Subject: Conical tube for growing and spinning cells in one vessel

We run cell culture labs and want to stop pouring cultures from shake flasks into centrifuge ware, since every transfer risks contamination. Please design a single-use conical bioreactor centrifuge tube with a vented screw cap. We need 200,000 a year, delivered sterile by gamma irradiation.

A normal culture is 350 ml. It is shaken at 150 rpm on a 50 mm orbit, then spun at 3,000 g in a swing-out rotor, with the tip at 250 mm radius. Our adapters are fixed: a 100 mm bore above a cone of 79° included angle, ending in a 10 mm tip radius. The tube must also hold 600 ml standing still. With its cap on it may be 205 mm tall and weigh 120 g empty.

While closed, it must let the culture breathe and keep germs out. Cells use up to 10 ml of oxygen an hour, and the gas inside should stay within two percentage points of the incubator's oxygen. It must not drip when turned over.

Staff work in gloves. The cap should be no wider than 80 mm, come off within two turns and survive 4 N·m of overtightening. We need a clear opening of 50 mm for pipettes and pouring. Volume must be readable through the wall from 200 to 600 ml, every 50 ml, within 5%.

Use is at 4 to 37 °C, and the outside is wiped with 70% ethanol.

We assume a maker in the medical plastics trade: injection, extrusion blow and thermoforming lines, a toolroom, welding, printing and a clean room, with suppliers of films, filters, rubber and metal parts.

# The design

**What the spin does to the vessel**

The adapter fixes the lower half: a 79° cone, a 10 mm tip radius and a body that drops into a 100 mm bore. The hard case is the spin. At 3,000 g, 350 ml weighs at most 0.35 × 3,000 × 9.81 = 10.3 kN. If the tip alone took that, on the 15.4 mm circle where the sphere meets the cone, the stress would be 10,300/187 = 55 MPa, and polypropylene yields near 30. Spread over the whole cone it is about 1.4 MPa. So the outside must copy the adapter exactly, with no feet, ribs or parting line on the seat.

Above the cone the wall stands alone. With a 2 mm wall, 350 ml reaches 86 mm above the tip. The pressure at the foot of the cylinder is ½ρω²(r₂² − r₁²) = ½ × 1,000 × 117,720 × (0.1958² − 0.1641²), about 0.67 MPa. As a free cylinder the hoop stress is 0.67 × 46.8/2 = 16 MPa. The bedded cone holds the foot in, which lowers the hoop stress but bends the corner. Even the 18 MPa I estimate there is only 60% of yield, so 2 mm would do for 350 ml. One more millimetre over the 36,000 mm² of cone and cylinder would add about 32 g and break the 120 g limit.

But a tube that holds 600 ml will one day be spun full. With 2 mm throughout, that fill puts 1.29 MPa on the foot of the cylinder, and 1.29 × 46.8/2 = 30 MPa is yield before any bending. So the wall grows inward to 3.5 mm where cone and cylinder meet. It tapers back to 2 mm over 20 mm of the cone, which the adapter backs, and up the cylinder to 85 mm above the tip, as the pressure falls. A full tube then has 1.30 × 45.3/3.5 = 17 MPa at the foot and at most 18 at the volume marks. This costs about 10 g.

**Volume, neck and where to divide it**

I make the body 99 mm at its widest, which leaves 0.5 mm a side in the bore. A 600 ml fill then stands at 123 mm. The simplest vessel would be a straight beaker with a lid of full width, moulded in one piece, but its cap would be close to 100 mm across and the glove limit is 80. So the body closes through a 45° shoulder to a neck. The narrowest point of the bore is 56.5 mm, and the slope drains when the tube is poured.

A necked bottle suggests blow moulding. Our blow lines start from an open tube, which is pinched shut at the bottom. That puts a seam through the loaded tip, gives an uneven wall and leaves a neck bore less exact than an injection-moulded one. Injection moulding gives a seamless tip and a wall of set thickness, but a core 95 mm wide cannot leave through a 56 mm neck. I therefore make two mouldings, bottle and shoulder, and weld them.

The weld should stay clear of standing liquid. On the shaker the acceleration is 15.7² × 0.025 = 6.2 m/s², so the surface tilts by 0.63 and climbs about 30 mm at the wall, to 117 mm. Splashes go higher. The weld begins at 130.5 mm inside, and the outer seam is at 134.5 mm. In the spin the weight of the pieces above presses it together.

**Bottle and shoulder as mouldings**

Both are clarified medical polypropylene, in a grade that stands gamma. Polystyrene is clearer but brittle, and this wall is strained in every spin. Using one material for both pieces lets them fuse.

The bottle is gated at the tip and fills evenly upward. It has 0.5° of draft, so it narrows from 99 mm at the seam to 97.6 at the foot of the cylinder. An R8 corner joins the cylinder to the cone. The bore widens all the way up, so the core still draws straight out. The melt reaches the thicker foot through the 2 mm cone, which may freeze first, so the first mouldings are to be cut there and searched for voids and sinks. The cone's cavity is undivided. The gate mark must stay flush, or it will take load first.

The volume marks are round-bottomed grooves 0.2 mm deep, from 150 to 600 ml. One at 650 would cut into the weld. Their heights allow for the thicker foot; set for a 2 mm wall, they would read up to 4% high. They are undercuts to the mould's draw, so a slide forms them on the cylinder only. Printed numerals follow later.

At the seam the shoulder has a spigot 4 mm long and 97.2 mm across. The bottle's rebate has a lower step of 96.6 mm, so 0.3 mm a side melts away under ultrasound. An upper step of 97.6 mm guides the spigot and traps the melt. A ring horn bears on the shoulder's outer corner, just above the joint.

The shoulder's mould has two splits for the outside and the thread. Rim and bore come from one piece of steel, so no parting line crosses the seal.

**Closing it**

The thread is 63.6 mm across and 10.5 mm long. With one start at 4.2 mm pitch it would need 2.5 turns, which is over the limit. Two starts give a lead of 8.4 mm and 1.25 turns. The lead angle is about 2.5°, well under friction, so the cap stays where it is left.

For the seal I weigh a rubber gasket against a moulded lip. The gasket adds a piece and another material touching the culture. I choose a lip inside the cap that plugs the bore. Its bead is 57.3 mm across in a 56.8 mm bore. If each diameter is 0.2 mm off the wrong way, 0.1 mm of press remains. The lip bends by 0.25/28.4, about 0.9%. The whole bead is in the bore 3 mm before the rim meets the cap's ceiling, which is the stop, so sealing does not depend on how hard the cap is tightened.

The cap is high-density polyethylene, soft enough for the bead to strip from the mould once the centre core is out. It is 70 mm across and 21 mm high. Its 70 upright grooves, 0.4 mm deep, give gloves a grip and run out through the top so that they draw from the mould.

**Letting it breathe**

Loose threads or an open hole would pass gas, but also germs and liquid. I buy a standard 47 mm disc of 0.22 µm hydrophobic PTFE on a polyethylene backing, which fuses to the cap. It is welded to a raised ring outside the vents and to a pad in the middle, leaving 0.5 mm of gas room above it. A low fence centres it.

There are ten 4 mm vents, 1.26 cm² in all. Each is 2 mm long, or about 5 mm with end effects. At a two-point difference, diffusion brings in 0.2 × 1.26 × 0.02/0.5 = 0.010 ml/s, or 36 ml of oxygen an hour. One vent would give under 4. With half of them blocked there is still 18.

**Putting it together**

The mouldings first cool and finish shrinking. The bottle sits in a nest that backs its thin rebate while the shoulder is welded in. It is then leak tested and printed. The cap is turned over, the disc is laid in its fence and welded, and that weld is tested with air. The cap is screwed on to a set torque, and the tube is bagged and irradiated.

**Check against the request**

- Adapter: met. The cone is 79°, the tip R10 and the body at most 99 mm in the 100 mm bore.
- Height and mass: met, at 183 of 205 mm and about 115 of 120 g.
- 600 ml standing: met. It lies 7 mm below the weld.
- 350 ml at 3,000 g: to be tested. The cylinder has at most 9 MPa, also at the lowest mark, where the wall is 3.1 mm. Bending adds stress at the corner between cone and cylinder. At 400 ml and 3,500 g, which I take as the rating, I estimate 25 MPa there for a 2 mm wall and 14 for the 3.5 mm one.
- Shaking: the calm wave stays below the weld; splashes are to be tested.
- Oxygen: met by calculation for the vents, at 36 ml an hour against 10; the disc and its backing are to be tested.
- Germs and dripping: to be tested on the disc, its weld and the lip.
- Cap: met, at 70 of 80 mm and 1.25 of two turns.
- 4 N·m: about 300 N of pull at a friction of 0.2, under 3 MPa of hoop stress in the skirt and about 8 of bending in the top, where HDPE yields near 25. Half the friction would not quite double them. Met by calculation, as is the 4.9 N·m I take as the rating.
- Opening: met, at 56.5 mm against 50.
- Volume marks: their places are met; the numerals are still to be printed. Leaving the rounded corners out of the sum costs about 0.1% at 150 ml, and 0.2 mm on the bore's diameter costs 0.4%. Reading 1 mm off costs 3.3% at 200 ml, so the sum stays within 5%.
- Temperature, ethanol and gamma: the mouldings resist ethanol, but polypropylene turns brittle near 0 °C, and more so after gamma, so irradiated tubes are to be spun at 4 °C. Ethanol that enters the vents wets the disc, which can then leak or clog; the cap needs a splash cover, which isn't in the model yet. Gamma weakens the disc's PTFE, so irradiated samples are to be tested; if they fail, a gamma-stable membrane must replace it. The sterilising dose is still to be validated.
- 200,000 a year: suits three injection moulds, at one tube every 72 s over 4,000 hours; the 3.5 mm wall cools in about 20.

The weak spots are my own trades. Sooner or later someone will spin a 600 ml fill at full speed, and a split tube throws culture into the rotor. With a 2 mm wall the corner between cone and cylinder would yield, at about 34 MPa. With 3.5 mm I estimate 19 MPa. Before release, full tubes must still be proved at 3,000 g with margin, and until they are, a 600 ml fill must not be spun at full speed. The tube needs its matching adapter and, as it cannot stand, a conical holder on shaker and bench; whether the labs have one is still to be asked. The weld is one more joint to leak test, and the bottle's outer lip there is only 0.7 mm thick. The cap would soften in an autoclave.

design.py (build123d, millimetres) builds the pieces and their assembly, and ends with product, the parts list, where each made piece names the folder of its shop programs. Its other words: bodies: what moves as one, the first standing still; joins: how the copies of a body hold; joints: a tree, each at 0 in the pose drawn; holds_by: the pair that keeps a setting, or hand, or load; stops: copies that meet at the end of a range; order: each copy with the way it comes from, and how far; show: about six seconds of the product at work; stands: false if it is held, hung or bolted down; comes_out: pulls right out; carries: the load of its use; yearly: how many are made in a year; spec: the ratings, loads, sizes and flows of such a product.

FILE: design.py
"""Conical 600 ml culture and centrifuge bottle with a vented screw cap."""

import math

from build123d import *


HEIGHT = 183

# Bottle and shoulder, from the tip at z = 0
BODY_D, BODY_DRAFT = 99, 0.5  # widest at the seam, from which cylinder and bore narrow for their mould
WALL = 2
TIP_R, CONE_ANGLE = 10, 79
CORNER_R = 8
FOOT_WALL = 3.5  # where cone and cylinder meet, for a full tube in the spin
FOOT_R, FOOT_Z = 34, 85  # bore radius on the cone, and height on the cylinder, where it is back to WALL
SHOULDER_ANGLE = 45
COLLAR_D, COLLAR_Z, COLLAR_H = 63.5, 156, 4
LEDGE_H, BLEND_R = 0.5, 1  # the collar's sloping top, and its blends
NECK_D = 60.8
BORE_D, THROAT_Z = 56.8, 161  # moulded bore where the cap's plug seals, and its lower end
BORE_LEAD, LEAD_ANGLE = 2, 15  # its lead-in, which also clears the stiff root of the plug
RIM_R = 0.3  # both edges of the rim

SEAM_Z = 134.5
SPIGOT_H, SPIGOT_T, SPIGOT_BEVEL = 4, 1.1, 0.6
GUIDE_H, GUIDE_PLAY = 2, 0.2  # upper step of the rebate, which guides the spigot and traps the melt
SHEAR = 0.3  # a side, melted off its lower step

TICK_ML = range(150, 601, 50)
TICK_LENGTH, TICK_DEPTH = 8, 0.2
TICK_BOLD, TICK_FINE = 0.9, 0.6  # widths at the hundreds and at the fifties
SCALE_TURN = -45

THREAD_D, PITCH, STARTS, TURNS = 63.6, 4.2, 2, 1.25
LAND_H, RUN_OUT = 5, 1  # plain neck above the thread, and the slope at each end
CREST_PLAY = 0.25  # a side, between the cap's crests and the neck

# Cap, from its mouth at z = 0
CAP_D, CAP_H = 70, 21
CAP_TOP = 2
FLANGE_H, FLANGE_SLOPE_H = 2, 0.6
SKIRT_D, SKIRT_DRAFT = 68.8, 1.5
MOUTH_D = 65.8
DRAFT, EDGE_R = 1, 1
ROOT_R = 0.5  # inside corners
GROOVES, GROOVE_W, GROOVE_DEPTH, GROOVE_FLANK = 70, 1.1, 0.4, 60
PLUG_H, PLUG_T, PLUG_BEVEL = 6.5, 0.9, 20  # sealing lip
BEAD_DROP, BEAD_H = 5, 0.5  # its sealing band, under the ceiling
BEAD_PRESS = 0.5  # the band's diameter over the bore's
VENTS, VENT_D, VENT_CIRCLE = 10, 4, 30
WELD_H, OPEN_D, PAD_D = 0.5, 41, 6  # weld ring and centre pad
FENCE_H, FENCE_T, SEAT_PLAY = 0.6, 1, 0.4  # rim that centres the membrane

# Standard 47 mm filter disc
MEMBRANE_D, MEMBRANE_T = 47, 0.2

HALF_CONE = math.radians(CONE_ANGLE / 2)
CAP_Z = HEIGHT - CAP_H
CEILING = CAP_H - CAP_TOP
SKIRT_Z = FLANGE_H + FLANGE_SLOPE_H
RIM_Z = CAP_Z + CEILING
LEAD = PITCH * STARTS
THREAD_DEPTH = (THREAD_D - NECK_D) / 2
THREAD_TOP = RIM_Z - LAND_H
THREAD_Z = THREAD_TOP - LEAD * TURNS
SPIGOT_Z = SEAM_Z - SPIGOT_H
SPIGOT_R = BODY_D / 2 - WALL + SPIGOT_T


def slope(angle):
    return math.tan(math.radians(angle))


def cone_z(r, inset):
    """Height at which the cone has radius r, inset under the outer face."""
    return TIP_R - (TIP_R - inset) / math.sin(HALF_CONE) + r / math.tan(HALF_CONE)


def body_r(z, inset):
    """Radius of the drafted cylinder at height z, inset under the outer face."""
    return BODY_D / 2 - inset - (SEAM_Z - z) * slope(BODY_DRAFT)


def bore_r(z):
    """Radius of the neck's drafted bore at height z."""
    return BORE_D / 2 + (z - (RIM_Z - BEAD_DROP)) * slope(BODY_DRAFT)


def knuckle(inset):
    """Radius and height at which cone and cylinder meet."""
    r = body_r(cone_z(0, inset), inset) / (1 - slope(BODY_DRAFT) / math.tan(HALF_CONE))
    return r, cone_z(r, inset)


def bottle_bore():
    """Corners of the bottle's bore, as radius and height, from the cone's apex up."""
    return [(0, cone_z(0, WALL)), (FOOT_R, cone_z(FOOT_R, WALL)), knuckle(FOOT_WALL),
            (body_r(FOOT_Z, WALL), FOOT_Z), (body_r(SEAM_Z, WALL), SEAM_Z)]


def level(ml):
    """Height of a fill, which takes up the bore's conical sections from the apex up."""
    corners, left = bottle_bore(), 1000 * ml
    for (r, z), (top_r, top_z) in zip(corners, corners[1:]):
        flare = (top_r - r) / (top_z - z)
        surface_r = (r**3 + 3 * flare * left / math.pi) ** (1 / 3)
        if surface_r <= top_r:
            break
        left -= math.pi * (top_r**3 - r**3) / flare / 3
    return z + (surface_r - r) / flare


def make_form(inset, corners):
    """Tip, cone and cylinder as a solid, with the tip inset under the outer face and the corners above it."""
    tip = TIP_R - inset
    tangent = (tip * math.cos(HALF_CONE), TIP_R - tip * math.sin(HALF_CONE))
    with BuildPart() as form:
        with BuildSketch(Plane.XZ) as half:
            with BuildLine():
                RadiusArc((0, inset), tangent, -tip)
                Polyline(tangent, *corners, (0, SEAM_Z), (0, inset))
            make_face()
            fillet(half.vertices().sort_by_distance(knuckle(inset))[0], CORNER_R - inset)
        revolve(axis=Axis.Z)
    return form.part


def make_bottle():
    guide, shear, guide_z = SPIGOT_R + GUIDE_PLAY, SPIGOT_R - SHEAR, SEAM_Z - GUIDE_H
    sweep = math.degrees(TICK_LENGTH / (BODY_D / 2))
    with BuildPart() as bottle:
        add(make_form(0, [knuckle(0), (body_r(SEAM_Z, 0), SEAM_Z)]))
        add(make_form(WALL, bottle_bore()[1:]), mode=Mode.SUBTRACT)
        # Rebate, drawn before welding, so that its lower step lies in the shoulder's spigot
        with BuildSketch(Plane.XZ):
            Polygon((0, SPIGOT_Z), (shear, SPIGOT_Z), (shear, guide_z - (guide - shear)), (guide, guide_z),
                    (guide, SEAM_Z), (0, SEAM_Z), align=None)
        revolve(axis=Axis.Z, mode=Mode.SUBTRACT)
        # Round-bottomed ticks, which face -y
        with BuildSketch(Plane.XZ.rotated((0, 0, -90 - sweep / 2))):
            for ml in TICK_ML:
                width = TICK_FINE if ml % 100 else TICK_BOLD
                radius = width**2 / (8 * TICK_DEPTH) + TICK_DEPTH / 2
                with Locations((body_r(level(ml), TICK_DEPTH) + radius, level(ml))):
                    Circle(radius)
        revolve(axis=Axis.Z, revolution_arc=sweep, mode=Mode.SUBTRACT)
    return bottle.part


def make_shoulder():
    body, collar, neck, thread = (d / 2 for d in (BODY_D, COLLAR_D, NECK_D, THREAD_D))
    corner_z, lead_z = COLLAR_Z - (body - collar) * slope(SHOULDER_ANGLE), RIM_Z - BORE_LEAD
    drop = WALL * slope((90 - SHOULDER_ANGLE) / 2)  # of the inner corners under the outer ones
    corner, inner_corner = (body, corner_z), (body - WALL, corner_z - drop)
    foot, inner_foot = (collar, COLLAR_Z), (collar - WALL, COLLAR_Z - drop)
    ledge, neck_foot = (collar, COLLAR_Z + COLLAR_H), (neck, COLLAR_Z + COLLAR_H + LEDGE_H)
    rim, mouth = (neck, RIM_Z), (bore_r(lead_z) + BORE_LEAD * slope(LEAD_ANGLE), RIM_Z)
    with BuildPart() as shoulder:
        with BuildSketch(Plane.XZ) as half:
            Polygon((body - WALL, SPIGOT_Z), (SPIGOT_R - SPIGOT_BEVEL, SPIGOT_Z), (SPIGOT_R, SPIGOT_Z + SPIGOT_BEVEL),
                    (SPIGOT_R, SEAM_Z), (body, SEAM_Z),  # spigot
                    corner, foot, ledge, neck_foot,  # shoulder and collar
                    (neck, THREAD_Z - RUN_OUT), (thread, THREAD_Z), (thread, THREAD_TOP), (neck, THREAD_TOP + RUN_OUT),  # thread
                    rim, mouth, (bore_r(lead_z), lead_z), (bore_r(THROAT_Z), THROAT_Z),  # rim and bore
                    inner_foot, inner_corner, align=None)
            for points, radius in (([corner], CORNER_R), ([inner_corner], CORNER_R - WALL), ([foot, ledge], BLEND_R),
                                   ([inner_foot], BLEND_R + WALL), ([neck_foot], ROOT_R), ([rim, mouth], RIM_R)):
                fillet([half.vertices().sort_by_distance(point)[0] for point in points], radius)
        revolve(axis=Axis.Z)
    return shoulder.part


def make_groove():
    """One grip groove, which leans in with the skirt."""
    with BuildPart() as groove:
        with BuildSketch():
            Trapezoid(GROOVE_W + 2 * GROOVE_DEPTH / slope(GROOVE_FLANK), 2 * GROOVE_DEPTH, GROOVE_FLANK, rotation=90)
        extrude(amount=CAP_H, dir=(-slope(SKIRT_DRAFT), 0, 1))
    return groove.part


def make_cap():
    top_r = SKIRT_D / 2 - (CAP_H - SKIRT_Z) * slope(SKIRT_DRAFT)
    root, bead = BORE_D / 2, (BORE_D + BEAD_PRESS) / 2
    bead_z, tip_z, weld_z = CEILING - BEAD_DROP, CEILING - PLUG_H, CEILING - WELD_H
    seat = (MEMBRANE_D + SEAT_PLAY) / 2
    with BuildPart() as cap:
        with BuildSketch(Plane.XZ) as half:
            # Flange, skirt and top
            Polygon((MOUTH_D / 2, 0), (CAP_D / 2, 0), (CAP_D / 2 - FLANGE_H * slope(DRAFT), FLANGE_H),
                    (SKIRT_D / 2, SKIRT_Z), (top_r, CAP_H), (0, CAP_H), (0, CEILING), (THREAD_D / 2, CEILING),
                    (THREAD_D / 2, THREAD_Z - CAP_Z), (MOUTH_D / 2 - SKIRT_Z * slope(DRAFT), SKIRT_Z), align=None)
            fillet(half.vertices().group_by(Axis.Y)[-1].sort_by(Axis.X)[-1], EDGE_R)
            # Plug lip, drawn unbent, so that its bead lies in the bore's wall; the bead strips once the centre core is out
            Polygon((root - PLUG_T, CEILING), (root - PLUG_T + PLUG_H * slope(DRAFT), tip_z),
                    (bead - (bead_z - BEAD_H - tip_z) * slope(PLUG_BEVEL), tip_z),
                    (bead, bead_z - BEAD_H), (bead, bead_z), (root, bead_z + (bead - root) / slope(PLUG_BEVEL)),
                    (root, CEILING), align=None)
            fillet(half.vertices().filter_by_position(Axis.Y, CEILING, CEILING).sort_by(Axis.X)[1:], ROOT_R)
            # Weld ring and fence
            Polygon((OPEN_D / 2, CEILING), (OPEN_D / 2 + WELD_H, weld_z), (seat, weld_z), (seat, weld_z - FENCE_H),
                    (seat + FENCE_T, weld_z - FENCE_H), (seat + FENCE_T + WELD_H, CEILING), align=None)
            # Pad under the gate, to which the membrane's middle is welded
            Polygon((0, CEILING), (0, weld_z), (PAD_D / 2, weld_z), (PAD_D / 2 + WELD_H, CEILING), align=None)
        revolve(axis=Axis.Z)
        # Vents
        with Locations((0, 0, CAP_H)), PolarLocations(VENT_CIRCLE / 2, VENTS):
            Hole(VENT_D / 2, CAP_TOP)
        # Grip
        with Locations((0, 0, SKIRT_Z)), PolarLocations(SKIRT_D / 2, GROOVES):
            add(make_groove(), mode=Mode.SUBTRACT)
    return cap.part


def make_membrane():
    with BuildPart() as membrane:
        with BuildSketch():
            Circle(MEMBRANE_D / 2)
        extrude(amount=-MEMBRANE_T)
    return membrane.part


if __name__ == "__main__":
    assembly = Compound(children=[
        Location((0, 0, 0), (0, 0, SCALE_TURN)) * make_bottle(),  # Bottle-1
        Location((0, 0, 0), (0, 0, SCALE_TURN)) * make_shoulder(),  # Shoulder-1
        Location((0, 0, CAP_Z)) * make_cap(),  # Cap-1
        Location((0, 0, RIM_Z - WELD_H)) * make_membrane(),  # Membrane-1
    ])

# A round closure thread with play at crest and root; both halves stand plain at one diameter
THREAD = {"d": THREAD_D, "pitch": PITCH, "starts": STARTS, "form": "round"}
NECK_THREAD = {**THREAD, "male": True, "depth": THREAD_DEPTH, "from": [0, 0, THREAD_TOP], "to": [0, 0, THREAD_Z]}
CAP_THREAD = {**THREAD, "male": False, "depth": THREAD_DEPTH - CREST_PLAY,
              "from": [0, 0, THREAD_Z - CAP_Z], "to": [0, 0, CEILING - ROOT_R]}
OPEN = 360 * TURNS
SEALED = round(360 * (BEAD_DROP - BORE_LEAD) / LEAD)  # up to this turn the whole bead is in the bore
FREED = SEALED + round(360 * (BEAD_H + BEAD_PRESS / 2 / slope(LEAD_ANGLE)) / LEAD)  # from this turn the lip no longer presses
CAP_N, FILL_N = 0.2, 4  # weights of the cap and of a 400 ml fill
EMPTY_N = 1.1
FULL_N = EMPTY_N + FILL_N
BY_CAP = {"grip": "Cap-1", "at": [SKIRT_D / 2, 0, CAP_Z + CAP_H / 2], "hold": "Bottle-1", "source": "worked"}
TWIST = {**BY_CAP, "joint": "cap", "by": [["Cap-1", "Shoulder-1"]]}
CARRY = {"grip": "Bottle-1", "at": [body_r(level(600), 0), 0, level(600)], "by": ["weight"], "source": "worked"}

product = {
    "name": "Conical 600 ml culture and centrifuge bottle with vented cap",
    "yearly": 200000,
    "pieces": {
        "Bottle": {"folder": "bottle", "material": "PP medical", "finish": "clear"},
        "Shoulder": {"folder": "shoulder", "material": "PP medical", "finish": "clear", "threads": [NECK_THREAD]},
        "Cap": {"folder": "cap", "material": "HDPE", "finish": "#f4cf20 plastic", "threads": [CAP_THREAD]},
        "Membrane": {"bought": "vent membrane disc 47 mm, hydrophobic PTFE 0.22 um on HDPE backing",
                     "material": "PTFE", "finish": "white plastic", "grams": 0.2},
    },
    "bodies": {"bottle": ["Bottle-1", "Shoulder-1"], "cap": ["Cap-1", "Membrane-1"]},
    "joins": [["Shoulder-1", "Bottle-1", "weld"],  # ultrasonic shear weld; a ring horn bears on the shoulder's corner
              ["Membrane-1", "Cap-1", "weld"]],  # heat welded by its backing, on the ring and the pad
    # The range ends where the thread lets go; the cap is then lifted off. Thread friction and the lip hold it shut
    "joints": [{"name": "cap", "type": "screw", "on": "bottle", "moves": "cap", "at": [0, 0, RIM_Z], "axis": [0, 0, 1],
                "pitch": LEAD, "starts": STARTS, "range": [0, OPEN], "comes_out": True,
                "holds_by": ["Cap-1", "Shoulder-1"]}],
    "stops": [{"joint": "cap", "at": 0, "between": ["Cap-1", "Shoulder-1"]}],  # the rim meets the cap's ceiling
    "order": [
        {"put": ["Bottle-1"]},
        {"put": ["Shoulder-1"], "from": [0, 0, 1], "travel": 10},
        {"group": "vented cap", "steps": [{"put": ["Cap-1"]}, {"put": ["Membrane-1"], "from": [0, 0, -1], "travel": 25}]},
        {"put": ["@vented cap"], "from": [0, 0, 1], "travel": 25},  # screwed home over the length of the thread
    ],
    "show": [{"move": {"cap": OPEN}, "seconds": 3}, {"move": {"cap": 0}, "seconds": 3}],
    "carries": [{"on": ["Bottle-1"], "newtons": FILL_N}],
    "stands": False,  # held by hand, rack or adapter
    "spec": {
        "size": [BODY_D, BODY_D, HEIGHT], "grams": 115,
        "wetted": ["Bottle-1", "Shoulder-1", "Cap-1", "Membrane-1"], "meets": ["water", "ethanol"], "range_c": [4, 37], "rcf": 3500,
        "loads": [{"joint": "cap", "newton_metres": 4.9}],
        "acts": [
            {"act": "lift", "mate": "rack", "from": 0, "to": 70, **CARRY, "curve": [[0, 0], [1, EMPTY_N], [70, EMPTY_N]]},
            {"act": "screw cap open", "from": 0, "to": OPEN, **TWIST,
             "curve": [[0, 1600], [10, 1100], [SEALED, 1000], [FREED, 20], [OPEN, 20]]},
            {"act": "take cap off", "mate": "bottle neck", "from": 0, "to": 20, **BY_CAP, "by": ["weight"],
             "curve": [[0, CAP_N], [20, CAP_N]]},
            {"act": "set cap on", "mate": "bottle neck", "from": 20, "to": 0, **BY_CAP, "by": ["weight"],
             "curve": [[20, -CAP_N], [0, -CAP_N]]},
            {"act": "screw cap close", "from": OPEN, "to": 0, **TWIST,
             "curve": [[OPEN, 20], [FREED, 20], [SEALED, 1000], [10, 1100], [0, 2700]]},
            {"act": "lower into shaker", "mate": "shaker plate", "from": 130, "to": 0, **CARRY,
             "curve": [[130, -FULL_N], [1, -FULL_N], [0, 0]]},
            {"act": "lower into centrifuge", "mate": "conical adapter", "from": 100, "to": 0, **CARRY,
             "curve": [[100, -FULL_N], [1, -FULL_N], [0, 0]]},
            {"act": "lift out of centrifuge", "mate": "conical adapter", "from": 0, "to": 100, **CARRY,
             "curve": [[0, 0], [1, FULL_N], [100, FULL_N]]},
            {"act": "tilt to pour", "mate": "receiving vessel", "from": 0, "to": 140, **CARRY,
             "curve": [[0, FULL_N], [75, FULL_N], [140, EMPTY_N]]},  # weight in the hand against degrees of tilt
        ],
    },
}
